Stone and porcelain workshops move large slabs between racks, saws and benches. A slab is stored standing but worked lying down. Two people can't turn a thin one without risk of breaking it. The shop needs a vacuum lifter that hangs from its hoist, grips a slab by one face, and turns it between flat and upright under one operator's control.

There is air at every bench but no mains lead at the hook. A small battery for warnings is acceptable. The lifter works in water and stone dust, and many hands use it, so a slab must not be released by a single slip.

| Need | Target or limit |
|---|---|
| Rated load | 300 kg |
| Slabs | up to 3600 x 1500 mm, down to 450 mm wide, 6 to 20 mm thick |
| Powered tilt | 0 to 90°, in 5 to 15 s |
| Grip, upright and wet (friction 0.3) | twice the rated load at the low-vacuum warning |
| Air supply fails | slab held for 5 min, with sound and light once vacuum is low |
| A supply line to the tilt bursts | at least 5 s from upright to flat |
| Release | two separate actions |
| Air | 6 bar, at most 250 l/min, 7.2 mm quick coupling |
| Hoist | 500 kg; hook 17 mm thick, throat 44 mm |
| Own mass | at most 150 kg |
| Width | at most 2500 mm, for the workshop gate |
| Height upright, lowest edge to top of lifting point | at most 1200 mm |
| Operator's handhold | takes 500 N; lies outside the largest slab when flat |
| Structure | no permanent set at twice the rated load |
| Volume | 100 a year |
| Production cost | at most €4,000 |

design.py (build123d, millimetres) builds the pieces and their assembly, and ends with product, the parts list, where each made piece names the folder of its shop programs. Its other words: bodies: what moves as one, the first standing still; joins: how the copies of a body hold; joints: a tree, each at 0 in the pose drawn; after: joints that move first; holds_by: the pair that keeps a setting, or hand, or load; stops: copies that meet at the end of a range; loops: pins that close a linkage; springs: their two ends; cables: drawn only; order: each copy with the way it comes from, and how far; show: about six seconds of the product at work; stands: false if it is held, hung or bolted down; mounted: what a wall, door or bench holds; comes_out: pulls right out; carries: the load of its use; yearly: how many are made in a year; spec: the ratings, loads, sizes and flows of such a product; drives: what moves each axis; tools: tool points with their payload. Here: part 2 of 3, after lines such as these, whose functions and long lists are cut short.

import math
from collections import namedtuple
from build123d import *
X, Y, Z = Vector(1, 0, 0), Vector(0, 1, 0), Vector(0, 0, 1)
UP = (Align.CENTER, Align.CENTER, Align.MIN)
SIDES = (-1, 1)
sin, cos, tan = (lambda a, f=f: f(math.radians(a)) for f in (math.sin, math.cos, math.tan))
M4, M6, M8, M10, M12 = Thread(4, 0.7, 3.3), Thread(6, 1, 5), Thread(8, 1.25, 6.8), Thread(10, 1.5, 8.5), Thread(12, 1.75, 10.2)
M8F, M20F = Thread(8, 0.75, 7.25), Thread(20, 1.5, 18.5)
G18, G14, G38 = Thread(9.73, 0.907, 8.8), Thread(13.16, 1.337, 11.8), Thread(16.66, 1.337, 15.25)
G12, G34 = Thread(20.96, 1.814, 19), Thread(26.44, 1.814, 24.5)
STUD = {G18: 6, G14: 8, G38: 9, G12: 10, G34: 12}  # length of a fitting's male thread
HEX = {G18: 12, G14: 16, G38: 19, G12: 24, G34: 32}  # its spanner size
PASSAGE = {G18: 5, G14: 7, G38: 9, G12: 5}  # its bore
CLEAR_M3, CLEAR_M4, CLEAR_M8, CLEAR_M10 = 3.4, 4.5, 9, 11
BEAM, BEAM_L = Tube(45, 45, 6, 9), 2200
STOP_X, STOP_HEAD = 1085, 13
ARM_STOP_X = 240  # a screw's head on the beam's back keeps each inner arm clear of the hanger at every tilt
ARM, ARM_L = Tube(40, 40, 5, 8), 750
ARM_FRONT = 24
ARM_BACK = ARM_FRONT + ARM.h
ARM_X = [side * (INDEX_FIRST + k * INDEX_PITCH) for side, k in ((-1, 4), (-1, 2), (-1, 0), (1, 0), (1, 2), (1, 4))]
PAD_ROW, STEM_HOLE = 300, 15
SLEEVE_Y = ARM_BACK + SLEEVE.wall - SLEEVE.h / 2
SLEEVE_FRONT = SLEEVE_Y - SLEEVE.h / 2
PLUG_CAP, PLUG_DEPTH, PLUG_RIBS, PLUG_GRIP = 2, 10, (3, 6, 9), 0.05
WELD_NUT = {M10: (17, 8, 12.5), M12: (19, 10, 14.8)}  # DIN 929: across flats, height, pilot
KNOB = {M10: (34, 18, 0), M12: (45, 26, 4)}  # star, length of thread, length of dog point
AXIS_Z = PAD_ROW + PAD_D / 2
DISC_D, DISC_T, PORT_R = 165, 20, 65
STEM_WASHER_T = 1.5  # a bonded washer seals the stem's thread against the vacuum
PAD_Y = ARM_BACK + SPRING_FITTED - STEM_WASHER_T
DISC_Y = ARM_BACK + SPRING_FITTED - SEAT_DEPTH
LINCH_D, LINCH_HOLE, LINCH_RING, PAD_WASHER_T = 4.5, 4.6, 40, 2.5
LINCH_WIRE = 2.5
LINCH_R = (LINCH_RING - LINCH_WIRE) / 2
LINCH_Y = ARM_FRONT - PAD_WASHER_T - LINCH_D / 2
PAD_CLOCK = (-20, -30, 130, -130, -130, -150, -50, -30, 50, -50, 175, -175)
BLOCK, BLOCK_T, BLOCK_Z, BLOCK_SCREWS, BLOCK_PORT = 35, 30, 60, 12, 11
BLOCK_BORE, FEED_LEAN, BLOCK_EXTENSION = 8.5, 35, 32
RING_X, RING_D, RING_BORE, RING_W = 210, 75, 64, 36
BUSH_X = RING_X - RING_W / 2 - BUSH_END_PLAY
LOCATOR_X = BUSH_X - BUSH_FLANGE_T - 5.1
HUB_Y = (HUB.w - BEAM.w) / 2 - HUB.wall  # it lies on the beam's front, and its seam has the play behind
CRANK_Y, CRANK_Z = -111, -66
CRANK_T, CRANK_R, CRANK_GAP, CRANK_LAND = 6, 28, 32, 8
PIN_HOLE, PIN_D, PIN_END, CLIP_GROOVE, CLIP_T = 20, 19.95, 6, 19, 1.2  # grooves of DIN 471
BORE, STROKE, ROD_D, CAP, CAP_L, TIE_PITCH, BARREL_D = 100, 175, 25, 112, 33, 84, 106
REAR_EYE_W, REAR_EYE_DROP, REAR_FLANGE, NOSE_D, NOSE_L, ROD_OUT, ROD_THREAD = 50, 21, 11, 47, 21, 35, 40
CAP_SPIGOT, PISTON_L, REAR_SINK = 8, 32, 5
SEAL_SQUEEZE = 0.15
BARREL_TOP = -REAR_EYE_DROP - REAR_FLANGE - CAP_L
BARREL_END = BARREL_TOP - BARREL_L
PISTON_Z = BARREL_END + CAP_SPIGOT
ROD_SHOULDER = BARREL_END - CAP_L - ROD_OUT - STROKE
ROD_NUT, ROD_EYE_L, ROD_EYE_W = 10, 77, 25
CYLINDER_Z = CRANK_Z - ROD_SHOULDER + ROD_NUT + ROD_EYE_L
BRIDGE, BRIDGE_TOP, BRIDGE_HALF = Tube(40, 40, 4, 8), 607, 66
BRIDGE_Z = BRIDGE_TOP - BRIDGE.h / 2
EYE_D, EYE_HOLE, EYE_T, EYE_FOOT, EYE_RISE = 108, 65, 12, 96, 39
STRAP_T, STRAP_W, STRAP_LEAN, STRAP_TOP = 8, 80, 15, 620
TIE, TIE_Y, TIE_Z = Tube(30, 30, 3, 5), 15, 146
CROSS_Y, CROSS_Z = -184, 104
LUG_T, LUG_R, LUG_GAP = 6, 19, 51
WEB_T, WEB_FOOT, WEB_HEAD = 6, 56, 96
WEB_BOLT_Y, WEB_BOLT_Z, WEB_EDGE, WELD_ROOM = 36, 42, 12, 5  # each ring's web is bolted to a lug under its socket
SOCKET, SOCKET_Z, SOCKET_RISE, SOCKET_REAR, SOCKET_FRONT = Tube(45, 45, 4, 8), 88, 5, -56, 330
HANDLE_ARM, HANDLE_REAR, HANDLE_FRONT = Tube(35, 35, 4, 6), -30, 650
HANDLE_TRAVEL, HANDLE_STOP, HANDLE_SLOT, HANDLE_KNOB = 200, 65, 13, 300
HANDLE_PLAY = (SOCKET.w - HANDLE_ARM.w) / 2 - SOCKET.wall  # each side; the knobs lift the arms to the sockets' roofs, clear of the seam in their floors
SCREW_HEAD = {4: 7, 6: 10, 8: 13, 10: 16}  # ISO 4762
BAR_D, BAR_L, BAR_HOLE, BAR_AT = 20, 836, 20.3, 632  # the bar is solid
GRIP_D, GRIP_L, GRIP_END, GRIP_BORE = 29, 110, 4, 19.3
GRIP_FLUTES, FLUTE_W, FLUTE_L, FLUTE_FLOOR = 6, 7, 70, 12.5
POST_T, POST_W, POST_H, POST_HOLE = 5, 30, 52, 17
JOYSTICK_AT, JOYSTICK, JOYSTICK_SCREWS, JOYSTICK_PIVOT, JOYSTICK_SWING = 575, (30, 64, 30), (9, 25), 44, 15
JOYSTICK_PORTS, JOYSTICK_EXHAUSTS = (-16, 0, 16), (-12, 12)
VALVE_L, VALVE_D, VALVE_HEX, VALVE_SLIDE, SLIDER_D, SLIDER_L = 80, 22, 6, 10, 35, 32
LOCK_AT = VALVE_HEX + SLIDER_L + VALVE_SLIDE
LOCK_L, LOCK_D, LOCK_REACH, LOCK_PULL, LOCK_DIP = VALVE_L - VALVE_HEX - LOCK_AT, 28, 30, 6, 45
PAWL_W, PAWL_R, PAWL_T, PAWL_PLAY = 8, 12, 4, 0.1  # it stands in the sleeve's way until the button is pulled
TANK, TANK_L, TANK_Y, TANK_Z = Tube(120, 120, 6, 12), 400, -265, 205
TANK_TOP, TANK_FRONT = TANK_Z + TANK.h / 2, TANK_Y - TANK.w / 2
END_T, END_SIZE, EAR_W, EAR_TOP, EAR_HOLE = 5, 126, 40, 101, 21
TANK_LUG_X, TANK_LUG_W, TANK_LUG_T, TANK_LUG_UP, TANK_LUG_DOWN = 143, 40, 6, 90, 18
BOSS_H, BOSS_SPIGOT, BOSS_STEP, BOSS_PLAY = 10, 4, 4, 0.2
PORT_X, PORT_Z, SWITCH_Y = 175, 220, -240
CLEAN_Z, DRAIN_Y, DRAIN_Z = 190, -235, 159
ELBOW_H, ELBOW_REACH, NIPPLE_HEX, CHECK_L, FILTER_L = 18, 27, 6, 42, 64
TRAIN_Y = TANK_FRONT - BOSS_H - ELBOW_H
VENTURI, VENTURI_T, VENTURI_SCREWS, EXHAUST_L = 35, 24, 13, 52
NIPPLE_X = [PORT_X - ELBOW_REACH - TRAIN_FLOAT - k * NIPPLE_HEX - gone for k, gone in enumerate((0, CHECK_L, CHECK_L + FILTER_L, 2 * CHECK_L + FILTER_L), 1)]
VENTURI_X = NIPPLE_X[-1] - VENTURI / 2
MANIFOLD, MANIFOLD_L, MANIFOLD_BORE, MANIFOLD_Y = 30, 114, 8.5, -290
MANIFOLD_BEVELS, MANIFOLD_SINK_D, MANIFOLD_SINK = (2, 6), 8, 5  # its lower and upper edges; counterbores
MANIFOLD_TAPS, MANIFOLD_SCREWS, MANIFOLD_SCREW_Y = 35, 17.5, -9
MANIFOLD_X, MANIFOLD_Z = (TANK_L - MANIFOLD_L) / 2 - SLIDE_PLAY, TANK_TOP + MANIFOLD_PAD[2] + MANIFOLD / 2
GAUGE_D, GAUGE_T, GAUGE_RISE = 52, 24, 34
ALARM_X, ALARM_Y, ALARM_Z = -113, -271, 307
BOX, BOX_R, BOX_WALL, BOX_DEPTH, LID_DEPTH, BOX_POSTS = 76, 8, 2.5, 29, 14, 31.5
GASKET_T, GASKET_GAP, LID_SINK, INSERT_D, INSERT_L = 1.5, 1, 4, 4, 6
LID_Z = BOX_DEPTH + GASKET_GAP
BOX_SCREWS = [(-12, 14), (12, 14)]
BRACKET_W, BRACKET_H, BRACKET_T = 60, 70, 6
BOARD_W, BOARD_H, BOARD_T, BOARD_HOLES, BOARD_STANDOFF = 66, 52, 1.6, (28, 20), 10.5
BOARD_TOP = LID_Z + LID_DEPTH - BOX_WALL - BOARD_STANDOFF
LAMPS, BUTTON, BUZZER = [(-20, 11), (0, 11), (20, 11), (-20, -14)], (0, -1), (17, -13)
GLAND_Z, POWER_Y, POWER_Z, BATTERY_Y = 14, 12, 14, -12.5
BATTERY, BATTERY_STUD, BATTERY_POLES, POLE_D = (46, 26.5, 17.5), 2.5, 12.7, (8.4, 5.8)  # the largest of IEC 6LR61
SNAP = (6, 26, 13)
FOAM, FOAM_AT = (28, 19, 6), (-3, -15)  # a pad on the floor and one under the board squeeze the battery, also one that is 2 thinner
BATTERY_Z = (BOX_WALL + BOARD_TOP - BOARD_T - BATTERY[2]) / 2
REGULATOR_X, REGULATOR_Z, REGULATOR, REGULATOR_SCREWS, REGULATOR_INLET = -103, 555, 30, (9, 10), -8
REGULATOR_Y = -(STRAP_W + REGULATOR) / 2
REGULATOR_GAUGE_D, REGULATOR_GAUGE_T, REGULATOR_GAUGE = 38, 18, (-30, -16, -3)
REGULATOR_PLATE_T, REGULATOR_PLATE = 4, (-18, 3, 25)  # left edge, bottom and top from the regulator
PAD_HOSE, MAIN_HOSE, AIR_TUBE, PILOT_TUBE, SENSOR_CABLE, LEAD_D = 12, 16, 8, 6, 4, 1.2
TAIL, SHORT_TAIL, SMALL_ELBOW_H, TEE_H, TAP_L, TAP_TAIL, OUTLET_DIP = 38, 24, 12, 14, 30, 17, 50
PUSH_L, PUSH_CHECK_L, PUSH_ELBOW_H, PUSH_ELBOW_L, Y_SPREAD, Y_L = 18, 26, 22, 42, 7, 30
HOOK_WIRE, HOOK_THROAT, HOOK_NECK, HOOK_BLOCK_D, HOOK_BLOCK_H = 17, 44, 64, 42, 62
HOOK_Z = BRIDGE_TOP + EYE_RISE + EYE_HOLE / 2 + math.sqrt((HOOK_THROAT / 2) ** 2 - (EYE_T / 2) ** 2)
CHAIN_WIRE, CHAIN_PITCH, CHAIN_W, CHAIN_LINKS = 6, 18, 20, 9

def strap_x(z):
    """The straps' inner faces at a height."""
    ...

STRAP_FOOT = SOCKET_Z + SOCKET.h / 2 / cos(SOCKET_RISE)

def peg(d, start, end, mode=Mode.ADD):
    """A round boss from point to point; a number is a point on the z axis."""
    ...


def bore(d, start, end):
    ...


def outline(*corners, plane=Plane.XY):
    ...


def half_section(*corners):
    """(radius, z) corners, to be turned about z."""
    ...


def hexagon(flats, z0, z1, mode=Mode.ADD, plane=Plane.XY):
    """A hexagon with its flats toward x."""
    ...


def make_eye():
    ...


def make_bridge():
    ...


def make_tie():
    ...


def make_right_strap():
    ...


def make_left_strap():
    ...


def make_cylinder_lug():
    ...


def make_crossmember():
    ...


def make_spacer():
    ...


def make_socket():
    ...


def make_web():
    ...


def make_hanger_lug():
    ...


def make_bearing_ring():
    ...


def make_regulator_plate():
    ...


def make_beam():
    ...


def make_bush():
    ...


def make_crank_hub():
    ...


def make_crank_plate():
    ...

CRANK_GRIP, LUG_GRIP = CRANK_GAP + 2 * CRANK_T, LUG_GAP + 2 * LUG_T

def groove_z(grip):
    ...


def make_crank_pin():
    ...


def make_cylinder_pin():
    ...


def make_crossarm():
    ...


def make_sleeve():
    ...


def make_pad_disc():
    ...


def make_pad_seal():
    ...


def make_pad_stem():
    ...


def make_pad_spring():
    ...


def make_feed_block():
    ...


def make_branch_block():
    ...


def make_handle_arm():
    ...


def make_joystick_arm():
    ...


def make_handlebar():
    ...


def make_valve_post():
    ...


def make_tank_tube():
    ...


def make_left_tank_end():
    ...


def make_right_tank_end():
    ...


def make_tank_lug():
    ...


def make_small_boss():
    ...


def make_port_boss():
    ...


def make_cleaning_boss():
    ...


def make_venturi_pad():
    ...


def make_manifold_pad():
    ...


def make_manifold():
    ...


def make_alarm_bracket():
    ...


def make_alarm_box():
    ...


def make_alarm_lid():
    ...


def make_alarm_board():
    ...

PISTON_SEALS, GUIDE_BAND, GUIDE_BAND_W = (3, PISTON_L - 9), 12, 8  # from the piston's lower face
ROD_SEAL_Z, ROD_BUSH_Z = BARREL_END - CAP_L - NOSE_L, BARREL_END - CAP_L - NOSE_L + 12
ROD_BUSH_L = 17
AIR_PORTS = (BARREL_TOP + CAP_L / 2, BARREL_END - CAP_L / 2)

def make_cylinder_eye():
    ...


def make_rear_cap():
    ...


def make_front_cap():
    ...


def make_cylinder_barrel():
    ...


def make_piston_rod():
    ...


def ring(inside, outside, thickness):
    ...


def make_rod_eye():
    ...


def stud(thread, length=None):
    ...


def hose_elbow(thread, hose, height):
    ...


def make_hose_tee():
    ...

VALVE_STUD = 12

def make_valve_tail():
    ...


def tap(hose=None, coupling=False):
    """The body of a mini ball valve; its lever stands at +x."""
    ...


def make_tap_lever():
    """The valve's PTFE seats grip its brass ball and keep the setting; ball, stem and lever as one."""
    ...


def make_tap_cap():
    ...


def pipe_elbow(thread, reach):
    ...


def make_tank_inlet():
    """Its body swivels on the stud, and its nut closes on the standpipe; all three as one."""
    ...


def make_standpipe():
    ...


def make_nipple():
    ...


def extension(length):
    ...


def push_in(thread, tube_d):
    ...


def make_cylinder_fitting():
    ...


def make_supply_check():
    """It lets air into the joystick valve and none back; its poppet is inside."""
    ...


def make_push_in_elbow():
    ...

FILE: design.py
def make_push_in_y():
    with BuildPart() as fitting:
        stud(G14)
        hexagon(HEX[G14], 0, 6)
        with BuildSketch(Plane.XY.offset(6)):
            SlotCenterToCenter(2 * Y_SPREAD, 13)
        extrude(amount=Y_L - 6)
        bore(7, -STUD[G14], 14)
        bore(6, (-Y_SPREAD, 0, 11), (Y_SPREAD, 0, 11))
        with Locations((0, 0, Y_L)), GridLocations(2 * Y_SPREAD, 0, 2, 1):
            Hole(AIR_TUBE / 2, Y_L - 10)
    return fitting.part


def make_throttle():
    with BuildPart() as throttle:
        stud(G18)
        hexagon(13, 0, 10)
        hexagon(8, 10, 15)
        peg(5, 15, 24)
        bore(4, -STUD[G18], 7)
        bore(2, (-7, 0, 5), (7, 0, 5))
    return throttle.part


def make_silencer():
    with BuildPart() as silencer:
        peg(22, 0, 32)
        fillet(silencer.edges().filter_by(GeomType.CIRCLE), 3)
        stud(G14)
        Hole(PASSAGE[G14] / 2)
    return silencer.part


def make_cleaning_cap():
    with BuildPart() as cap:
        stud(G34)
        hexagon(HEX[G34], 0, 8)
    return cap.part


def make_drain_plug():
    """It takes a spanner: air let in here would free the slab."""
    with BuildPart() as plug:
        stud(G14)
        hexagon(HEX[G14], 0, 8)
    return plug.part


def make_grease_nipple():
    with BuildPart() as nipple:
        stud(M6, 5)
        hexagon(7, 0, 3)
        revolve(half_section((0, 3), (2.2, 3), (2.2, 5), (3.2, 6.5), (2, 9), (0, 9)), Axis.Z)
    return nipple.part


# ---------------------------------------------------------------- bought: valves and instruments


def make_check_valve():
    with BuildPart() as valve:
        revolve(half_section((0, 0), (10, 0), (10, 5), (12.5, 8), (12.5, CHECK_L - 8), (10, CHECK_L - 5), (10, CHECK_L), (0, CHECK_L)), Axis.Z)
        hexagon(22, 0, CHECK_L, Mode.INTERSECT)
        Hole(PASSAGE[G38] / 2)
        bore(G38.d, 0, 10)
        bore(G38.d, CHECK_L - 10, CHECK_L)
    return valve.part


def make_filter_head():
    with BuildPart() as head:
        peg(23, (-FILTER_L / 2, 0, 0), (FILTER_L / 2, 0, 0))
        peg(42, -16, 10)
        peg(14, 10, 15)
        for side in SIDES:
            bore(G38.d, (side * (FILTER_L / 2 - 10), 0, 0), (side * FILTER_L / 2, 0, 0))
        bore(PASSAGE[G38], (-FILTER_L / 2, 0, 0), (3, 0, 0))
        bore(PASSAGE[G38], (9, 0, 0), (FILTER_L / 2, 0, 0))
        bore(8, -16, 0)
        bore(6, (12.5, 0, -16), (12.5, 0, 0))
    return head.part


def make_filter_bowl():
    """It unscrews by hand, and the element comes out downward while the head stays in the line."""
    with BuildPart() as bowl:
        peg(37, -50, -16)
        fillet(bowl.edges().group_by(Axis.Z)[0], 6)
        bore(32, -46, -16)
    return bowl.part


def make_venturi():
    half = VENTURI / 2
    with BuildPart() as venturi:
        Box(VENTURI, VENTURI_T, VENTURI)
        bore(G38.d, (half - 9.5, 0, 0), (half, 0, 0))
        bore(6, (-3, 0, 0), (half, 0, 0))
        nozzle = [(G14.d / 2, half), (G14.d / 2, half - 8.5), (2, half - 8.5), (0.75, 4), (0.75, 2)]
        diffuser = [(1.3, -2), (1.3, -4), (2.5, 8.5 - half), (G14.d / 2, 8.5 - half), (G14.d / 2, -half)]
        revolve(half_section((0, half), *nozzle, *diffuser, (0, -half)), Axis.Z, mode=Mode.SUBTRACT)
        for side in SIDES:
            bore(CLEAR_M4, (side * VENTURI_SCREWS, -VENTURI_T, -side * VENTURI_SCREWS), (side * VENTURI_SCREWS, VENTURI_T, -side * VENTURI_SCREWS))
    return venturi.part


def gauge_case(d, depth, stem=False):
    """It faces +z from its back."""
    with BuildPart() as case:
        peg(d - 2, 0, depth - 6)
        peg(d, depth - 6, depth)
        bore(d - 5, depth - 4, depth)
        if stem:
            with Locations((0, 4 - GAUGE_RISE + 2, depth / 2)):
                Box(14, 12, 14)
            peg(G14.d, (0, -GAUGE_RISE, depth / 2), (0, -GAUGE_RISE - STUD[G14], depth / 2))
        else:
            stud(G18)
    return case.part


def gauge_dial(d, depth):
    with BuildPart() as dial:
        peg(d - 5, depth - 4, depth - 3)
        Hole(1)
        with Locations((0, 0, depth - 3)), PolarLocations(d / 2 - 6, 11, -45, 270, endpoint=True):
            Box(4, 0.6, 0.6, mode=Mode.SUBTRACT)
    return dial.part


def gauge_needle(d, depth):
    with BuildPart() as needle:
        extrude(outline((-d / 8, -1.2), (d / 2 - 7, -0.3), (d / 2 - 7, 0.3), (-d / 8, 1.2), plane=Plane.XY.offset(depth - 2.4)), 0.6, dir=Z)
        peg(4, depth - 3, depth - 1.5)
        peg(2, depth - 4, depth - 3)
    return needle.part


def make_vacuum_switch():
    with BuildPart() as switch:
        stud(G14)
        hexagon(22, 0, 8)
        revolve(half_section((0, 8), (12, 8), (12, 26), (5, 35), (4, 42), (0, 42)), Axis.Z)
        bore(3, -STUD[G14], 4)
    return switch.part


def make_regulator():
    half, (gauge_x, gauge_y, gauge_z) = REGULATOR / 2, REGULATOR_GAUGE
    with BuildPart() as body:
        with Locations((0, 0, -1)):
            Box(REGULATOR, REGULATOR, REGULATOR + 2)
        fillet(body.edges().filter_by(Axis.Z), 2)
        peg(11, (0, -4, gauge_z), (gauge_x, -4, gauge_z))
        peg(13, (gauge_x, 3, gauge_z), (gauge_x, gauge_y, gauge_z))
        bore(G14.d, (0, half - 8.2, REGULATOR_INLET), (0, half, REGULATOR_INLET))
        bore(G14.d, -half - 2, -half + 6.2)
        bore(10, (0, -4, REGULATOR_INLET + 3), (0, half - 8, REGULATOR_INLET + 3))
        bore(6, -half, -2)
        bore(8.1, half - 4, half)
        bore(11.2, half - 7.1, half - 3.9)
        bore(G18.d, (gauge_x, gauge_y, gauge_z), (gauge_x, gauge_y + 7, gauge_z))
        for side in SIDES:
            bore(CLEAR_M4, (side * REGULATOR_SCREWS[0], -half, REGULATOR_SCREWS[1]), (side * REGULATOR_SCREWS[0], half, REGULATOR_SCREWS[1]))
    return body.part


def make_regulator_knob():
    with BuildPart() as knob:
        revolve(half_section((0, -7), (5.5, -7), (5.5, -4), (4, -4), (4, 0), (14, 0), (14, 12), (12.5, 14), (11.5, 40), (10, 42), (0, 42)), Axis.Z)
        with Locations((0, 0, 18)), PolarLocations(12.8, 10):
            Cylinder(1.6, 24, align=UP, mode=Mode.SUBTRACT)
    return knob.part


def make_joystick_valve():
    w, length, h = JOYSTICK
    with BuildPart() as valve:
        Box(w, length, h, align=UP)
        revolve(half_section((0, h), (13, h), (13, h + 4), (7.5, JOYSTICK_PIVOT + 2), (0, JOYSTICK_PIVOT + 2)), Axis.Z)
        with Locations((0, 0, JOYSTICK_PIVOT)):
            Sphere(6.05, mode=Mode.SUBTRACT)
        with Locations(*((side * JOYSTICK_SCREWS[0], side * JOYSTICK_SCREWS[1]) for side in SIDES)):
            Hole(CLEAR_M4 / 2)
        for side, ports in ((1, JOYSTICK_PORTS), (-1, JOYSTICK_EXHAUSTS)):
            for y in ports:
                bore(G18.d, (side * (w / 2 - 7), y, h / 2), (side * w / 2, y, h / 2))
    return valve.part


def make_joystick_lever():
    with BuildPart() as lever:
        revolve(half_section((0, 3), (3.5, 3), (4, 8), (6.5, 34), (6.5, 46), (4.5, 50), (0, 50)), Axis.Z)
        Sphere(6)
    return lever.part


def make_slide_valve():
    with BuildPart() as valve:
        hexagon(24, 0, VALVE_HEX)
        peg(VALVE_D, VALVE_HEX, VALVE_L - VALVE_HEX)
        hexagon(24, VALVE_L - VALVE_HEX, VALVE_L)
        bore(G38.d, 0, 10)
        bore(G38.d, VALVE_L - VALVE_STUD - 0.5, VALVE_L)
        bore(PASSAGE[G38], 0, 23)
        bore(PASSAGE[G38], 27, VALVE_L)
        for z in (20, 30):
            bore(4, (-12, 0, z), (12, 0, z))
    return valve.part


def make_slide_valve_sleeve():
    with BuildPart() as sleeve:
        peg(SLIDER_D, VALVE_HEX, VALVE_HEX + SLIDER_L)
        chamfer(sleeve.edges().filter_by(GeomType.CIRCLE), 1.5)
        for z in (12, 16, 28, 32):
            revolve(half_section((17, z - 0.5), (18, z - 0.5), (18, z + 0.5), (17, z + 0.5)), Axis.Z, mode=Mode.SUBTRACT)
        Hole(VALVE_D / 2 + 0.05)
        bore(27, 17, 33)
    return sleeve.part


def make_valve_lock():
    """A collar on the valve's body, from its middle. It ends the sleeve's travel, and its slot guides the pawl."""
    with BuildPart() as collar:
        peg(LOCK_D, -LOCK_L / 2, LOCK_L / 2)
        peg(18, (0, 0, 0), (LOCK_REACH, 0, 0))
        Hole(VALVE_D / 2)
        with Locations((PAWL_R, 0, PAWL_W / 2 + PAWL_PLAY)):
            Box(PAWL_T + LOCK_PULL, PAWL_W + 2 * PAWL_PLAY, LOCK_L, align=(Align.MIN, Align.CENTER, Align.MAX), mode=Mode.SUBTRACT)
        bore(PAWL_W + PAWL_PLAY, (PAWL_R, 0, 0), (LOCK_REACH, 0, 0))
    return collar.part


def make_lock_button():
    """Pulled against the unit's spring, it lifts its pawl over the sleeve."""
    with BuildPart() as button:
        peg(26, (LOCK_REACH + 1, 0, 0), (LOCK_REACH + 11, 0, 0))
        fillet(button.edges().filter_by(GeomType.CIRCLE).sort_by(Axis.X)[-1], 4)
        peg(PAWL_W, (PAWL_R + PAWL_T, 0, 0), (LOCK_REACH + 1, 0, 0))
        with Locations((PAWL_R, 0, PAWL_W / 2)):
            Box(PAWL_T, PAWL_W, (PAWL_W + LOCK_L) / 2 + VALVE_SLIDE - PAWL_PLAY, align=(Align.MIN, Align.CENTER, Align.MAX))
    return button.part


# ---------------------------------------------------------------- bought: hardware


def knob(thread):
    """A star knob, from the end of its thread outward."""
    star, length, dog = KNOB[thread]
    with BuildPart() as piece:
        with BuildSketch(Plane.XY.offset(length + star / 5)) as sketch:
            Circle(star / 2)
            with PolarLocations(star * 0.55, 7):
                Circle(star / 8, mode=Mode.SUBTRACT)
            fillet(sketch.vertices(), star / 20)
        extrude(amount=star / 3)
        peg(star / 2, length, length + star / 5)
        peg(thread.d, 0, length)
        with Locations((0, 0, length + star / 5 + star / 3)):
            Hole(star / 8, 2)
        if dog:
            peg(8.5, -dog, 0)
    return piece.part


def weld_nut(thread):
    flats, height, pilot = WELD_NUT[thread]
    with BuildPart() as piece:
        hexagon(flats, 0, height)
        peg(pilot, -1.2, 0)
        Hole(thread.d / 2)
    return piece.part


def tube_plug(size):
    """Its ribs are 1 larger than the tube; they are drawn as its wall bends them."""
    inside = size.w - 2 * size.wall
    with BuildPart() as plug:
        with BuildSketch():
            RectangleRounded(size.w, size.h, size.r)
        extrude(amount=PLUG_CAP)
        with BuildSketch():
            RectangleRounded(inside - 3, inside - 3, 2)
        extrude(amount=-PLUG_DEPTH)
        with BuildSketch(*(Plane.XY.offset(-z) for z in PLUG_RIBS)):
            RectangleRounded(inside + PLUG_GRIP, inside + PLUG_GRIP, size.r - size.wall)
        extrude(amount=1)
        Box(inside - 7, inside - 7, PLUG_DEPTH, align=(Align.CENTER, Align.CENTER, Align.MAX), mode=Mode.SUBTRACT)
    return plug.part


def make_grip():
    r = GRIP_D / 2
    with BuildPart() as grip:
        with BuildSketch(Plane.XZ):
            with BuildLine():
                Polyline((r - 1.5, 8), (r, 6), (r, 0), (GRIP_BORE / 2, 0), (GRIP_BORE / 2, GRIP_L - GRIP_END), (0, GRIP_L - GRIP_END), (0, GRIP_L), (r - 3, GRIP_L), (r - 0.5, GRIP_L - 3))
                ThreePointArc((r - 0.5, GRIP_L - 3), (r + 0.5, GRIP_L * 0.6), (r - 1.5, 8))
            make_face()
        revolve(axis=Axis.Z)
        for k in range(GRIP_FLUTES):
            with BuildSketch(Plane.XZ.rotated((0, 0, 360 * k / GRIP_FLUTES)).offset(FLUTE_FLOOR)):
                with Locations((0, GRIP_L * 0.55)):
                    SlotOverall(FLUTE_L, FLUTE_W, rotation=90)
            extrude(amount=r, mode=Mode.SUBTRACT)
    return grip.part


def make_linch_pin():
    with BuildPart() as linch:
        peg(LINCH_D, (4 - LINCH_R, 0, 0), (LINCH_R, 0, 0))
        with Locations((LINCH_R, 0, 2.5)):
            Box(8, 7, 9.5)
        add(make_linch_ring(), mode=Mode.SUBTRACT)
    return linch.part


def make_linch_ring():
    with BuildPart() as piece:
        with Locations((0, 0, 4)):
            Torus(LINCH_R, LINCH_WIRE / 2)
    return piece.part


def make_circlip():
    with BuildPart() as clip:
        with BuildSketch():
            with Locations((0, -0.6)):
                Circle(11.5)
            with Locations((-3.2, 11), (3.2, 11)):
                Circle(2.4)
                Circle(1, mode=Mode.SUBTRACT)
            Circle(CLIP_GROOVE / 2, mode=Mode.SUBTRACT)
            Rectangle(2, 15, align=(Align.CENTER, Align.MIN), mode=Mode.SUBTRACT)
        extrude(amount=CLIP_T / 2, both=True)
    return clip.part


def cap_screw(d, length):
    with BuildPart() as screw:
        peg(SCREW_HEAD[d], 0, d)
        peg(d, -length, 0)
        hexagon(d * 0.8, d * 0.45, d, Mode.SUBTRACT)
    return screw.part


def pan_screw(d, length, head, height):
    with BuildPart() as screw:
        peg(head, 0, height)
        fillet(screw.edges().group_by(Axis.Z)[-1], height / 2)
        peg(d, -length, 0)
    return screw.part


def nut(d, flats, height, collar=0):
    with BuildPart() as piece:
        with BuildSketch():
            RegularPolygon(flats / 2, 6, major_radius=False)
        extrude(amount=height)
        if collar:
            peg(flats - 1, height, height + collar)
        Hole(d / 2)
    return piece.part


def make_insert():
    with BuildPart() as insert:
        peg(INSERT_D, -INSERT_L, 0)
        Hole(1.5)
    return insert.part


def make_gland():
    with BuildPart() as gland:
        with BuildSketch():
            RegularPolygon(7.5, 6, major_radius=False)
        extrude(amount=3.5)
        revolve(half_section((0, -8), (6, -8), (6, 5.5), (8.3, 5.5), (8.3, 17), (6, 22), (0, 22)), Axis.Z)
        Hole(2.5)
    return gland.part


def make_power_switch():
    with BuildPart() as switch:
        peg(M8F.d, -10, 0)
        peg(7, -15, -10)
        peg(11.5, 0, 1.5)
        peg(6, 1.5, 3.5)
        with Locations((0, 0, -19)), GridLocations(4, 0, 2, 1):
            Box(0.6, 2, 4, align=UP)
    return switch.part


def make_lamp():
    with BuildPart() as lamp:
        peg(5, 0, BOARD_STANDOFF + BOX_WALL + 2)
        fillet(lamp.edges().group_by(Axis.Z)[-1], 2.3)
        peg(5.8, 6.5, 7.5)
    return lamp.part


def make_test_button():
    with BuildPart() as button:
        peg(10, 6, BOARD_STANDOFF + BOX_WALL + 2)
        fillet(button.edges().group_by(Axis.Z)[-1], 1.5)
        Box(12, 12, 4, align=UP)
        peg(6, 4, 6)
    return button.part


def battery_poles(mode):
    for side, d in zip(SIDES, POLE_D):
        peg(d, *((-BATTERY[0] / 2 - out, side * BATTERY_POLES / 2, BATTERY[2] / 2) for out in (0, BATTERY_STUD)), mode)


def make_battery():
    with BuildPart() as battery:
        Box(*BATTERY, align=UP)
        fillet(battery.edges().filter_by(Axis.X), 0.5)
        battery_poles(Mode.ADD)
    return battery.part


def make_battery_snap():
    with BuildPart() as snap:
        with Locations((-(BATTERY[0] + SNAP[0]) / 2, 0, BATTERY[2] / 2)):
            Box(*SNAP)
        fillet(snap.edges().filter_by(Axis.X), 3)
        battery_poles(Mode.SUBTRACT)
    return snap.part


def make_battery_foam():
    with BuildPart() as foam:
        Box(*FOAM, align=(Align.CENTER, Align.CENTER, Align.MAX))
    return foam.part


def make_lid_gasket():
    with BuildPart() as gasket:
        with BuildSketch():
            RectangleRounded(BOX, BOX, BOX_R)
            RectangleRounded(BOX - 2 * BOX_WALL, BOX - 2 * BOX_WALL, BOX_R - BOX_WALL, mode=Mode.SUBTRACT)
        extrude(amount=-GASKET_T)
    return gasket.part


def make_hook():
    r = (HOOK_THROAT + HOOK_WIRE) / 2
    with BuildPart() as hook:
        with BuildLine() as path:
            bowl = CenterArc((0, 0), r, 175, 215)
            Line(bowl @ 1, (0, r / sin(30)))
        spine = Plane.YZ * path.wire()
        with BuildSketch(Plane(spine @ 0, z_dir=spine % 0)):
            Circle(HOOK_WIRE / 2)
        sweep(path=spine)
        peg(22, HOOK_NECK - 10, HOOK_NECK + 2.5)
        peg(14, HOOK_NECK + 2.5, HOOK_NECK + 16)
        peg(26, HOOK_NECK + 16, HOOK_NECK + 24)
    return hook.part


CHAIN_PIN = HOOK_BLOCK_H - 8


def make_hook_block():
    with BuildPart() as piece:
        Cylinder(HOOK_BLOCK_D / 2, HOOK_BLOCK_H, align=UP)
        chamfer(piece.edges().filter_by(GeomType.CIRCLE), 4)
        bore(14.2, 0, 13)
        bore(26.4, 13, 22)
        with Locations((0, 0, CHAIN_PIN - 11)):
            Box(CHAIN_WIRE + 1, CHAIN_W + 2, 24, align=UP, mode=Mode.SUBTRACT)
        peg(CHAIN_WIRE, (-5, 0, CHAIN_PIN), (5, 0, CHAIN_PIN))
        bore(8, (-8, -HOOK_BLOCK_D / 2, CHAIN_PIN), (-8, 6 - HOOK_BLOCK_D / 2, CHAIN_PIN))  # the socket of the screw that locks the chain's pin
    return piece.part


def chain_link():
    with BuildPart() as link:
        with BuildSketch(Plane.XZ, mode=Mode.PRIVATE) as loop:
            SlotOverall(CHAIN_PITCH + CHAIN_WIRE - 0.4, CHAIN_W - CHAIN_WIRE, rotation=90)
        path = loop.sketch.wire()
        with BuildSketch(Plane(path @ 0, z_dir=path % 0)):
            Circle(CHAIN_WIRE / 2)
        sweep(path=path)
    return link.part


def make_load_chain():
    """The taut end of the hoist's chain, its links as one."""
    link = chain_link()
    with BuildPart() as chain:
        for k in range(CHAIN_LINKS):
            with Locations(Pos(0, 0, CHAIN_PITCH * (k + 0.5) - CHAIN_WIRE / 2 - 0.2) * Rot(0, 0, 90 * (k + 1))):
                add(link)
    return chain.part


# ---------------------------------------------------------------- places


def at(x, y, z, up=Z, along=X):
    """A place by its height over the beam's axis, with its own z and x."""
    return Plane((x, y, AXIS_Z + z), x_dir=along, z_dir=up).location


def side_on(x, y, z):
    return at(x, y, z, X, Y)


def facing(x, y, z, along=X):
    return at(x, y, z, -Y, along)


def on(place, origin=(0, 0, 0), up=Z, along=None):
    """A place given in the coordinates of another."""
    return place * Plane(origin, x_dir=along or (Y if abs(up.X) > 0.5 else X), z_dir=up).location


def spot(place, x=0, y=0, z=0):
    return (place * Pos(x, y, z)).position


def way(place, direction=Z):
    return spot(place, *direction) - spot(place)


def slant(angle):
    return Vector(cos(angle), 0, sin(angle))


HANDLE = at(0, 0, SOCKET_Z, Vector(0, -cos(SOCKET_RISE), sin(SOCKET_RISE)))
SOCKETS = [HANDLE * Pos(side * RING_X, 0, 0) for side in SIDES]
CLAMPED = HANDLE * Pos(0, HANDLE_PLAY, 0)
HANDLE_ARMS = [CLAMPED * Pos(side * RING_X, 0, 0) for side in SIDES]
WEB_BOLTS = [at(side * (RING_X - WEB_T / 2), end * WEB_BOLT_Y, WEB_BOLT_Z, side * X, Y) for side in SIDES for end in SIDES]
STRAPS = [at(side * (strap_x(STRAP_FOOT) + STRAP_T / 2 / cos(STRAP_LEAN)), 0, STRAP_FOOT, slant(90 + side * STRAP_LEAN), slant(side * STRAP_LEAN)) for side in SIDES]
CYLINDER = at(0, CRANK_Y, CYLINDER_Z)
AIR_FITTINGS = [on(CYLINDER, (-CAP / 2, 0, z), -X) for z in AIR_PORTS]
HANDLE_KNOBS = [on(place, (0, -HANDLE_ARM.h / 2, HANDLE_KNOB), -Y) for place in HANDLE_ARMS]
STICK = on(CLAMPED, (-RING_X, HANDLE_ARM.h / 2, JOYSTICK_AT), Y)
STICK_PORTS = [on(STICK, (JOYSTICK[0] / 2, y, JOYSTICK[2] / 2), X) for y in JOYSTICK_PORTS]
VALVE = on(CLAMPED, (0, POST_H, BAR_AT), X, -Z)
LOCK = VALVE * Pos(0, 0, LOCK_AT + LOCK_L / 2) * Rot(0, 0, 180 + LOCK_DIP)
VALVE_TAILS = [on(VALVE, (0, 0, -POST_T), -Z, -X), on(VALVE, (0, 0, VALVE_L))]

PORT_BOSSES = [facing(side * PORT_X, TANK_FRONT, PORT_Z) for side in SIDES]
SMALL_BOSSES = [at(-PORT_X, SWITCH_Y, TANK_TOP), side_on(TANK_L / 2 + END_T, DRAIN_Y, DRAIN_Z)]
CLEANING_BOSS = at(-TANK_L / 2 - END_T, TANK_Y, CLEAN_Z, -X, Y)
OUTLET = facing(-PORT_X, TANK_FRONT - BOSS_H, PORT_Z, slant(180 + OUTLET_DIP))
PUMP = at(VENTURI_X, TRAIN_Y, PORT_Z)
PUMP_INLET = on(PUMP, (0, 0, VENTURI / 2), Z, -X)
FILTER = at(NIPPLE_X[1] - FILTER_L / 2, TRAIN_Y, PORT_Z)
MANIFOLD_INLET = at(MANIFOLD_X + MANIFOLD_L / 2, MANIFOLD_Y, MANIFOLD_Z, X, -Z)
GAUGE_ELBOW = at(MANIFOLD_X - MANIFOLD_L / 2, MANIFOLD_Y, MANIFOLD_Z, -X, Z)
GAUGE = facing(MANIFOLD_X - MANIFOLD_L / 2 - ELBOW_H, MANIFOLD_Y + GAUGE_T / 2, MANIFOLD_Z + ELBOW_H + GAUGE_RISE)
MAIN_TAPS = [at(MANIFOLD_X + side * MANIFOLD_TAPS, MANIFOLD_Y, MANIFOLD_Z + MANIFOLD / 2, Z, -Y) for side in SIDES]
DRAIN = on(SMALL_BOSSES[1], (0, 0, BOSS_H))
SENSOR = on(SMALL_BOSSES[0], (0, 0, BOSS_H))
ALARM = facing(ALARM_X, ALARM_Y, ALARM_Z)
BOARD = ALARM * Pos(0, 0, BOARD_TOP - BOARD_T)
CELL = ALARM * Pos(SNAP[0] / 2, BATTERY_Y, BATTERY_Z)
GLAND = on(ALARM, (0, BOX / 2, GLAND_Z), Y)
POWER = on(ALARM, (BOX / 2, POWER_Y, POWER_Z), X)
AIR = at(REGULATOR_X, REGULATOR_Y, REGULATOR_Z)
AIR_GAUGE = on(AIR, REGULATOR_GAUGE, -Y)
AIR_ELBOW = on(AIR, (0, REGULATOR / 2, REGULATOR_INLET), Y, Z)  # the shop's hose comes down behind the regulator
AIR_TAP = on(AIR, (0, REGULATOR / 2 + ELBOW_H, REGULATOR_INLET + ELBOW_H), Z, -X)
AIR_OUTLET = on(AIR, (0, 0, -REGULATOR / 2 - 2), -Z, Y)
HOOK_BLOCK = at(0, 0, HOOK_Z + HOOK_NECK + 3)

STATIONS = [(x, row * PAD_ROW) for x in ARM_X for row in (1, -1)]
PADS = [at(x, DISC_Y, z, Y, slant(clock)) for (x, z), clock in zip(STATIONS, PAD_CLOCK)]
LINCH_PINS = [facing(x, LINCH_Y, z, math.copysign(1, x) * X) for x, z in STATIONS]
PAD_TAPS = [on(pad, (PORT_R, 0, 0), -Z) for pad in PADS]
LEVERS = [place * Pos(0, 0, TAP_L / 2) for place in (*PAD_TAPS, *MAIN_TAPS, AIR_TAP)]
MIDDLE_X = ARM_X[4]
BLOCK_Y = SLEEVE_FRONT - BLOCK_PORT
ROWS = [(side, row) for side in SIDES for row in (1, -1)]
TEES = [at(side * (MIDDLE_X + BLOCK / 2), BLOCK_Y, row * BLOCK_Z, side * X, row * Z) for side, row in ROWS]
INNER_ELBOWS = [at(side * (MIDDLE_X - BLOCK / 2 - BLOCK_EXTENSION * (row > 0)), BLOCK_Y, row * BLOCK_Z, -side * X, row * Z) for side, row in ROWS]
LOOP_ELBOWS = [at(side * MIDDLE_X, BLOCK_Y, row * (BLOCK_Z - BLOCK / 2), -row * Z, side * X) for side, row in ROWS]
FEED_ELBOWS = [facing(side * MIDDLE_X, SLEEVE_FRONT - BLOCK_T, BLOCK_Z, slant(-90 - side * FEED_LEAN)) for side in SIDES]

if __name__ == "__main__":
    socket, web, hanger_lug, bearing_ring, cylinder_lug, bush = make_socket(), make_web(), make_hanger_lug(), make_bearing_ring(), make_cylinder_lug(), make_bush()
    crank_plate, crossarm, sleeve, tank_lug, small_boss, port_boss = make_crank_plate(), make_crossarm(), make_sleeve(), make_tank_lug(), make_small_boss(), make_port_boss()
    pad_disc, pad_seal, pad_stem, pad_spring = make_pad_disc(), make_pad_seal(), make_pad_stem(), make_pad_spring()
    spacer, feed_block, branch_block, hose_tee, valve_tail = make_spacer(), make_feed_block(), make_branch_block(), make_hose_tee(), make_valve_tail()
    circlip, linch_pin, linch_ring, grip, lamp, grease_nipple = make_circlip(), make_linch_pin(), make_linch_ring(), make_grip(), make_lamp(), make_grease_nipple()
    pad_tap, main_tap, tap_lever, tap_cap = tap(PAD_HOSE), tap(MAIN_HOSE), make_tap_lever(), make_tap_cap()
    small_elbow, main_elbow = hose_elbow(G14, PAD_HOSE, SMALL_ELBOW_H), hose_elbow(G14, MAIN_HOSE, ELBOW_H)
    nipple, check_valve, throttle, block_extension = make_nipple(), make_check_valve(), make_throttle(), extension(BLOCK_EXTENSION)
    air_fitting, stick_fitting = make_cylinder_fitting(), push_in(G18, PILOT_TUBE)
    arm_knob, handle_knob, arm_nut, handle_nut = knob(M12), knob(M10), weld_nut(M12), weld_nut(M10)
    arm_plug, beam_plug = tube_plug(ARM), tube_plug(BEAM)
    piston_seal, cap_seal = ring(BORE - 12, BORE + 12 * SEAL_SQUEEZE, 6), ring(BORE - 3, BORE + 3 * SEAL_SQUEEZE, 2.7)
    pad_washer, eye_washer, tank_washer, web_washer = ring(15, 28, PAD_WASHER_T), ring(21, 37, 3), ring(10.5, 20, 2), ring(8.4, 16, 1.6)
    stem_washer, small_pipe_elbow, insert, foam = ring(10.7, 16, STEM_WASHER_T), pipe_elbow(G14, ELBOW_H), make_insert(), make_battery_foam()
    m4x30, m4x35, m6x6, m8x25, m8x55, m10x55 = cap_screw(4, 30), cap_screw(4, 35), cap_screw(6, 6), cap_screw(8, 25), cap_screw(8, 55), cap_screw(10, 55)
    m10x20, box_screw, lid_screw, board_screw = cap_screw(10, 20), pan_screw(4, 8, 8, 3.1), pan_screw(3, 16, 5.6, 2.4), pan_screw(2.9, 9.5, 5.5, 2.4)
    m8_nut, tank_nut = nut(8, 13, 6.8, 2.4), nut(10, 16, 8.4, 3)
    corners = [(a, b) for a in SIDES for b in SIDES]
    lug_front = CROSS_Y - TIE.w / 2 - TANK_LUG_T

    assembly = Compound(children=[
        HOOK_BLOCK * make_hook_block(),  # Hook block-1

        HOOK_BLOCK * Pos(0, 0, CHAIN_PIN) * make_load_chain(),  # Load chain-1
        at(0, 0, HOOK_Z) * make_hook(),  # Hook-1
        facing(0, EYE_T / 2, BRIDGE_TOP) * make_eye(),  # Eye-1
        side_on(0, 0, BRIDGE_Z) * make_bridge(),  # Bridge-1
        STRAPS[0] * make_left_strap(),  # Left strap-1
        STRAPS[1] * make_right_strap(),  # Right strap-1
        side_on(0, TIE_Y, TIE_Z) * make_tie(),  # Tie-1
        side_on(0, CROSS_Y, CROSS_Z) * make_crossmember(),  # Crossmember-1
        *[facing(side * TANK_LUG_X, CROSS_Y + TIE.w / 2, CROSS_Z) * spacer for side in SIDES],  # Spacer
        *[side_on(side * (LUG_GAP + LUG_T) / 2 - LUG_T / 2, CRANK_Y, CYLINDER_Z) * cylinder_lug for side in SIDES],  # Cylinder lug
        *[place * socket for place in SOCKETS],  # Socket
        *[on(place, (0, -SOCKET.h / 2, HANDLE_KNOB), -Y) * handle_nut for place in SOCKETS],  # Socket nut
        *[side_on(side * RING_X - WEB_T / 2, 0, 0) * web for side in SIDES],  # Web
        *[side_on(side * (RING_X + WEB_T) - WEB_T / 2, 0, 0) * hanger_lug for side in SIDES],  # Hanger lug
        *[on(place, up=-Z) * m8x25 for place in WEB_BOLTS],  # Web bolt
        *[place * Pos(0, 0, 2 * WEB_T) * web_washer for place in WEB_BOLTS],  # Web washer
        *[place * Pos(0, 0, 2 * WEB_T + 1.6) * m8_nut for place in WEB_BOLTS],  # Web nut
        *[side_on(side * RING_X, 0, 0) * bearing_ring for side in SIDES],  # Bearing ring
        *[facing(side * RING_X, -RING_D / 2, 0) * grease_nipple for side in SIDES],  # Grease nipple
        facing(REGULATOR_X, REGULATOR_PLATE_T - STRAP_W / 2, REGULATOR_Z) * make_regulator_plate(),  # Regulator plate-1
        AIR * make_regulator(),  # Regulator-1
        AIR * Pos(0, 0, REGULATOR / 2) * make_regulator_knob(),  # Regulator knob-1
        AIR_GAUGE * gauge_case(REGULATOR_GAUGE_D, REGULATOR_GAUGE_T),  # Air gauge-1
        AIR_GAUGE * gauge_dial(REGULATOR_GAUGE_D, REGULATOR_GAUGE_T),  # Air gauge dial-1
        AIR_GAUGE * Rot(0, 0, 225) * gauge_needle(REGULATOR_GAUGE_D, REGULATOR_GAUGE_T),  # Air gauge needle-1
        *[on(AIR, (side * REGULATOR_SCREWS[0], -REGULATOR / 2, REGULATOR_SCREWS[1]), -Y) * m4x35 for side in SIDES],  # Regulator screw
        AIR_ELBOW * small_pipe_elbow,  # Air elbow-1
        AIR_TAP * tap(coupling=True),  # Air tap-1
        AIR_OUTLET * make_push_in_y(),  # Air branch-1
        CYLINDER * make_cylinder_eye(),  # Cylinder eye-1
        *[CYLINDER * Pos(a * TIE_PITCH / 2, b * TIE_PITCH / 2, -REAR_EYE_DROP - REAR_SINK) * m10x20 for a, b in corners],  # Cylinder eye screw
        CYLINDER * make_rear_cap(),  # Rear cap-1
        CYLINDER * make_cylinder_barrel(),  # Cylinder barrel-1
        CYLINDER * make_front_cap(),  # Front cap-1
        *[CYLINDER * Pos(0, 0, z) * cap_seal for z in (BARREL_TOP - 5.7, BARREL_END + 3)],  # Cap seal
        CYLINDER * Pos(0, 0, ROD_BUSH_Z) * ring(ROD_D + 0.1, ROD_D + 5, ROD_BUSH_L),  # Rod bush-1
        CYLINDER * Pos(0, 0, ROD_SEAL_Z) * ring(ROD_D - 10 * SEAL_SQUEEZE, ROD_D + 10, 10),  # Rod seal-1
        CYLINDER * make_piston_rod(),  # Piston rod-1
        *[CYLINDER * Pos(0, 0, PISTON_Z + z) * piston_seal for z in PISTON_SEALS],  # Piston seal
        CYLINDER * Pos(0, 0, PISTON_Z + GUIDE_BAND) * ring(BORE - 4, BORE - 0.1, GUIDE_BAND_W),  # Guide band-1
        *[place * air_fitting for place in AIR_FITTINGS],  # Cylinder fitting
        CYLINDER * Pos(0, 0, ROD_SHOULDER - ROD_NUT) * nut(20, 30, ROD_NUT),  # Rod nut-1
        at(0, CRANK_Y, CRANK_Z) * make_rod_eye(),  # Rod eye-1
        side_on(0, CRANK_Y, CYLINDER_Z) * make_cylinder_pin(),  # Cylinder pin-1
        side_on(0, CRANK_Y, CRANK_Z) * make_crank_pin(),  # Crank pin-1
        *[side_on(side * groove_z(grip_l), CRANK_Y, z) * circlip for grip_l, z in ((LUG_GRIP, CYLINDER_Z), (CRANK_GRIP, CRANK_Z)) for side in SIDES],  # Circlip
        *[at(side * ROD_EYE_W / 2, CRANK_Y, CRANK_Z, side * X, Y) * eye_washer for side in SIDES],  # Rod eye washer
        side_on(0, 0, 0) * make_beam(),  # Beam-1
        side_on(0, HUB_Y, 0) * make_crank_hub(),  # Crank hub-1
        *[side_on(side * (CRANK_GAP + CRANK_T) / 2 - CRANK_T / 2, HUB_Y, 0) * crank_plate for side in SIDES],  # Crank plate
        *[at(side * BUSH_X, 0, 0, side * X, Y) * bush for side in SIDES],  # Bush
        *[at(side * LOCATOR_X, 0, face * BEAM.h / 2, face * Z) * m6x6 for side, face in corners],  # Locating screw
        *[at(side * ARM_STOP_X, BEAM.w / 2, 0, Y) * m6x6 for side in SIDES],  # Arm stop
        *[facing(side * STOP_X, -BEAM.w / 2, 0) * m8x55 for side in SIDES],  # Stop bolt
        *[at(side * STOP_X, BEAM.w / 2, 0, Y, Z) * m8_nut for side in SIDES],  # Stop nut
        *[at(side * BEAM_L / 2, 0, 0, side * X, Y) * beam_plug for side in SIDES],  # Beam plug
        *[at(x, SLEEVE_Y, 0) * sleeve for x in ARM_X],  # Sleeve
        *[at(x, ARM_FRONT + ARM.h / 2, 0) * crossarm for x in ARM_X],  # Crossarm
        *[facing(x, SLEEVE_FRONT, 0) * arm_nut for x in ARM_X],  # Sleeve nut
        *[facing(x, -BEAM.w / 2, 0) * arm_knob for x in ARM_X],  # Arm knob
        *[at(x, ARM_FRONT + ARM.h / 2, end * ARM_L / 2, end * Z) * arm_plug for x in ARM_X for end in (1, -1)],  # Arm plug
        *[place * pad_disc for place in PADS],  # Pad disc
        *[place * pad_seal for place in PADS],  # Pad seal
        *[at(x, PAD_Y, z, Y) * pad_stem for x, z in STATIONS],  # Pad stem
        *[at(x, PAD_Y, z, Y) * stem_washer for x, z in STATIONS],  # Stem washer
        *[at(x, ARM_BACK, z, Y) * pad_spring for x, z in STATIONS],  # Pad spring
        *[facing(x, ARM_FRONT, z) * pad_washer for x, z in STATIONS],  # Pad washer
        *[place * linch_pin for place in LINCH_PINS],  # Linch pin
        *[place * linch_ring for place in LINCH_PINS],  # Linch ring
        *[place * pad_tap for place in PAD_TAPS],  # Pad tap
        *[place * tap_lever for place in LEVERS[:12]],  # Pad tap lever
        *[place * tap_cap for place in LEVERS[:12]],  # Pad tap cap
        *[facing(side * MIDDLE_X, SLEEVE_FRONT, BLOCK_Z) * feed_block for side in SIDES],  # Feed block
        *[facing(side * MIDDLE_X, SLEEVE_FRONT, -BLOCK_Z, -X) * branch_block for side in SIDES],  # Branch block
        *[facing(side * MIDDLE_X + k * BLOCK_SCREWS, SLEEVE_FRONT - BLOCK_T, row * BLOCK_Z + k * BLOCK_SCREWS) * m4x35 for side, row in ROWS for k in SIDES],  # Block screw
        *[place * hose_tee for place in TEES],  # Hose tee
        *[place * small_elbow for place in INNER_ELBOWS + LOOP_ELBOWS],  # Hose elbow
        *[at(side * (MIDDLE_X - BLOCK / 2), BLOCK_Y, BLOCK_Z, -side * X, Z) * block_extension for side in SIDES],  # Block extension
        *[place * main_elbow for place in (*FEED_ELBOWS, MANIFOLD_INLET)],  # Feed elbow
        side_on(0, TANK_Y, TANK_Z) * make_tank_tube(),  # Tank tube-1
        side_on(-TANK_L / 2 - END_T, TANK_Y, TANK_Z) * make_left_tank_end(),  # Left tank end-1
        side_on(TANK_L / 2, TANK_Y, TANK_Z) * make_right_tank_end(),  # Right tank end-1
        *[facing(side * TANK_LUG_X, lug_front + TANK_LUG_T, CROSS_Z) * tank_lug for side in SIDES],  # Tank lug
        *[facing(side * TANK_LUG_X, lug_front - 2, CROSS_Z) * m10x55 for side in SIDES],  # Tank bolt
        *[at(side * TANK_LUG_X, y, CROSS_Z, up) * tank_washer for y, up in ((lug_front, -Y), (CROSS_Y + TIE.w / 2, Y)) for side in SIDES],  # Tank washer
        *[at(side * TANK_LUG_X, CROSS_Y + TIE.w / 2 + 2, CROSS_Z, Y) * tank_nut for side in SIDES],  # Tank nut
        *[place * port_boss for place in PORT_BOSSES],  # Port boss
        *[place * small_boss for place in SMALL_BOSSES],  # Small boss
        CLEANING_BOSS * make_cleaning_boss(),  # Cleaning boss-1
        CLEANING_BOSS * Pos(0, 0, BOSS_H) * make_cleaning_cap(),  # Cleaning cap-1
        DRAIN * make_drain_plug(),  # Drain plug-1
        SENSOR * make_vacuum_switch(),  # Vacuum switch-1
        OUTLET * hose_elbow(G38, MAIN_HOSE, ELBOW_H),  # Tank outlet-1
        facing(PORT_X, TANK_FRONT - BOSS_H, PORT_Z, -X) * make_tank_inlet(),  # Tank inlet-1
        side_on(NIPPLE_X[0], TRAIN_Y, PORT_Z) * make_standpipe(),  # Standpipe-1
        *[side_on(x, TRAIN_Y, PORT_Z) * nipple for x in NIPPLE_X[1:]],  # Nipple
        *[side_on(x - CHECK_L, TRAIN_Y, PORT_Z) * check_valve for x in NIPPLE_X[::2]],  # Check valve
        FILTER * make_filter_head(),  # Filter head-1
        FILTER * make_filter_bowl(),  # Filter bowl-1
        FILTER * Pos(0, 0, -42) * ring(10, 17, 26),  # Filter element-1
        facing(VENTURI_X, TANK_FRONT, PORT_Z) * make_venturi_pad(),  # Venturi pad-1
        PUMP * make_venturi(),  # Venturi-1
        *[on(PUMP, (side * VENTURI_SCREWS, -VENTURI_T / 2, -side * VENTURI_SCREWS), -Y) * m4x30 for side in SIDES],  # Venturi screw
        PUMP_INLET * make_push_in_elbow(),  # Venturi inlet-1
        on(PUMP, (0, 0, -VENTURI / 2), -Z) * extension(EXHAUST_L),  # Exhaust pipe-1
        on(PUMP, (0, 0, -VENTURI / 2 - EXHAUST_L), -Z) * make_silencer(),  # Silencer-1
        at(MANIFOLD_X, MANIFOLD_Y, TANK_TOP) * make_manifold_pad(),  # Manifold pad-1
        side_on(MANIFOLD_X, MANIFOLD_Y, MANIFOLD_Z) * make_manifold(),  # Manifold-1
        *[at(MANIFOLD_X + side * MANIFOLD_SCREWS, MANIFOLD_Y + MANIFOLD_SCREW_Y, MANIFOLD_Z + MANIFOLD / 2 - MANIFOLD_SINK) * m4x30 for side in SIDES],  # Manifold screw
        *[place * main_tap for place in MAIN_TAPS],  # Main tap
        *[place * tap_lever for place in LEVERS[12:14]],  # Main tap lever
        *[place * tap_cap for place in LEVERS[12:14]],  # Main tap cap
        LEVERS[14] * tap_lever,  # Air tap lever-1
        GAUGE_ELBOW * small_pipe_elbow,  # Gauge elbow-1
        GAUGE * gauge_case(GAUGE_D, GAUGE_T, stem=True),  # Vacuum gauge-1
        GAUGE * gauge_dial(GAUGE_D, GAUGE_T),  # Vacuum gauge dial-1
        GAUGE * Rot(0, 0, -45) * gauge_needle(GAUGE_D, GAUGE_T),  # Vacuum gauge needle-1
        facing(ALARM_X, ALARM_Y + BRACKET_T, TANK_TOP) * make_alarm_bracket(),  # Alarm bracket-1
        ALARM * make_alarm_box(),  # Alarm box-1
        *[ALARM * Pos(a * BOX_POSTS, b * BOX_POSTS, BOX_DEPTH) * insert for a, b in corners],  # Box insert
        ALARM * Pos(0, 0, LID_Z) * make_alarm_lid(),  # Alarm lid-1
        ALARM * Pos(0, 0, LID_Z) * make_lid_gasket(),  # Lid gasket-1
        BOARD * make_alarm_board(),  # Alarm board-1
        ALARM * Pos(*LAMPS[0], BOARD_TOP) * lamp,  # Red lamp-1
        ALARM * Pos(*LAMPS[1], BOARD_TOP) * lamp,  # Yellow lamp-1
        ALARM * Pos(*LAMPS[2], BOARD_TOP) * lamp,  # Green lamp-1
        ALARM * Pos(*LAMPS[3], BOARD_TOP) * lamp,  # Pilot lamp-1
        ALARM * Pos(*BUTTON, BOARD_TOP) * make_test_button(),  # Test button-1
        *[ALARM * Pos(x, y, BOX_WALL) * box_screw for x, y in BOX_SCREWS],  # Box screw
        *[ALARM * Pos(a * BOX_POSTS, b * BOX_POSTS, LID_Z + LID_DEPTH - LID_SINK) * lid_screw for a, b in corners],  # Lid screw
        *[on(BOARD, (a * BOARD_HOLES[0], b * BOARD_HOLES[1], 0), -Z) * board_screw for a, b in corners],  # Board screw
        CELL * make_battery(),  # Battery-1
        CELL * make_battery_snap(),  # Battery snap-1
        *[place * Pos(*FOAM_AT, 0) * foam for place in (BOARD, ALARM * Pos(0, 0, BOX_WALL + FOAM[2]))],  # Battery foam
        GLAND * make_gland(),  # Gland-1
        GLAND * Pos(0, 0, -BOX_WALL - 6) * nut(12, 18, 6),  # Gland nut-1
        POWER * make_power_switch(),  # Power switch-1
        POWER * Pos(0, 0, -BOX_WALL - 4) * nut(8, 13, 4),  # Power switch nut-1
        HANDLE_ARMS[0] * make_joystick_arm(),  # Joystick arm-1
        HANDLE_ARMS[1] * make_handle_arm(),  # Handle arm-1
        on(CLAMPED, (0, 0, BAR_AT), X) * make_handlebar(),  # Handlebar-1
        on(CLAMPED, (-POST_T, 0, BAR_AT), X, -Z) * make_valve_post(),  # Valve post-1
        *[on(CLAMPED, (side * (BAR_L / 2 + GRIP_END - GRIP_L), 0, BAR_AT), side * X) * grip for side in SIDES],  # Grip
        *[on(place, (0, -HANDLE_ARM.h / 2, HANDLE_STOP), -Y) * m6x6 for place in HANDLE_ARMS],  # Handle stop
        *[place * handle_knob for place in HANDLE_KNOBS],  # Handle knob
        STICK * make_joystick_valve(),  # Joystick valve-1
        STICK * Pos(0, 0, JOYSTICK_PIVOT) * make_joystick_lever(),  # Joystick lever-1
        *[STICK * Pos(side * JOYSTICK_SCREWS[0], side * JOYSTICK_SCREWS[1], JOYSTICK[2]) * m4x35 for side in SIDES],  # Joystick screw
        STICK_PORTS[0] * make_supply_check(),  # Supply check valve-1
        *[place * stick_fitting for place in STICK_PORTS[1:]],  # Joystick fitting
        *[on(STICK, (-JOYSTICK[0] / 2, y, JOYSTICK[2] / 2), -X) * throttle for y in JOYSTICK_EXHAUSTS],  # Throttle
        VALVE * make_slide_valve(),  # Slide valve-1
        VALVE * make_slide_valve_sleeve(),  # Slide valve sleeve-1
        LOCK * make_valve_lock(),  # Valve lock-1
        LOCK * make_lock_button(),  # Lock button-1
        *[place * valve_tail for place in VALVE_TAILS],  # Valve tail
    ])

# ---------------------------------------------------------------- product

ZINC, YELLOW, NICKEL, BLACK, RUBBER = "zinc steel", "#e3a900 paint", "nickel", "black plastic", "black rubber"
S355, S235, ALUMINIUM, BRASS = "structural steel S355", "mild steel S235", "aluminium 6061-T6", "brass CW617N"


def made(material, finish, *names, **more):
    return {name: {"folder": name.lower().replace(" ", "_"), "material": material, "finish": finish, **more} for name in names}


def bought(what, finish, material, grams, *threads, **more):
    return {"bought": what, "finish": finish, "material": material, "grams": grams, **({"threads": list(threads)} if threads else {}), **more}


def threaded(is_male, thread, start, end):
    start, end = ([0, 0, p] if isinstance(p, (int, float)) else list(p) for p in (start, end))
    return {"male": is_male, "d": thread.d, "pitch": thread.pitch, "from": start, "to": end}


def male(thread, start=0, end=None):
    return threaded(True, thread, start, -STUD[thread] if end is None else end)


def female(thread, start, end):
    return threaded(False, thread, start, end)


def each(name, *numbers):
    return [f"{name}-{n}" for n in numbers]


def every(name, count):
    return each(name, *range(1, count + 1))


def one(*names):
    return [f"{name}-1" for name in names]


def both(*names):
    return [copy for name in names for copy in every(name, 2)]


def put(copies, direction=None, travel=40):
    step = {"put": [copies] if isinstance(copies, str) else copies}
    return step if direction is None else {**step, "from": direction, "travel": travel}


def outward(name, travel=40, first=1):
    """A left and a right copy, each from its own side."""
    return [put(f"{name}-{first + k}", side * X, travel) for k, side in enumerate(SIDES)]


def hose(d, finish, *points):
    """Ends are (body, point, direction); a point between them takes its direction from its neighbours."""
    spots = [p[1] for p in points]
    return {"d": d, "finish": finish, "through": [[p[0], p[1], p[2] if len(p) > 2 else ((spots[k + 1] - p[1]).normalized() + (p[1] - spots[k - 1]).normalized()).normalized()] for k, p in enumerate(points)]}


def via(body, *points):
    return [(body, Vector(x, y, AXIS_Z + z)) for x, y, z in points]


def leaves(body, place, point, direction=Z):
    return body, spot(place, *point), way(place, direction)


def enters(body, place, point, direction=Z):
    return body, spot(place, *point), -way(place, direction)


CLEAR_HOSE, BLUE_TUBE = "#b4bdd0 plastic", "#1560bd plastic"
TAP_END, SMALL_END, MAIN_END = (0, 0, TAP_L + TAP_TAIL), (TAIL, 0, SMALL_ELBOW_H), (TAIL, 0, ELBOW_H)
PAD_HOSES = [  # the way from each pad to its fitting on the middle sleeve
    [(-1009, -20, 255), (-1049, -29, 200), (-1056, -35, 130), (-1016, -45, 60), (-920, -45, 30), (-819, -43, 45)],
    [(-1008, -22, -319), (-1038, -31, -250), (-1021, -39, -160), (-945, -45, -85), (-824, -43, -50)],
    [(-696, -20, 320), (-687, -40, 260), (-681, -43, 185)],
    [(-700, -20, -325), (-698, -40, -260), (-690, -43, -170)],
    [(-343, -75, 261), (-406, -94, 290), (-476, -92, 298), (-555, -59, 271), (-578, -77, 184)],
    [(-355, -58, -341), (-413, -80, -373), (-478, -80, -382), (-554, -88, -333), (-607, -61, -233), (-618, -58, -150)],
    [(340, -81, 256), (405, -101, 275), (475, -98, 283), (554, -60, 266), (584, -77, 177)],
    [(359, -32, -347), (414, -46, -375), (481, -37, -382), (562, -24, -355), (603, -75, -231), (616, -61, -152)],
    [(716, -20, 328), (740, -40, 265), (723, -43, 195), (693, -43, 140)],
    [(710, -20, -330), (728, -40, -270), (711, -43, -190)],
    [(1009, -21, 275), (1049, -29, 220), (1056, -35, 150), (1011, -45, 75), (895, -45, 40), (799, -43, 47)],
    [(958, -25, -258), (915, -50, -185), (843, -95, -143), (791, -87, -176), (805, -48, -231), (866, -8, -215), (866, 0, -143), (789, -40, -82)],
]

FEED_HOSES = [  # from each main tap to its feed block
    [(92, -280, 408), (48, -255, 450), (-8, -220, 468), (-75, -195, 455), (-122, -170, 410), (-150, -148, 345),
     (-201, -126, 215), (-267, -112, 97), (-304, -108, 10), (-372, -102, -45), (-474, -95, -72), (-571, -88, -38)],
    [(178, -272, 410), (176, -223, 432), (168, -174, 406), (158, -151, 335), (190, -131, 215),
     (258, -112, 95), (300, -108, 10), (363, -102, -50), (465, -95, -77), (571, -88, -42)],
]
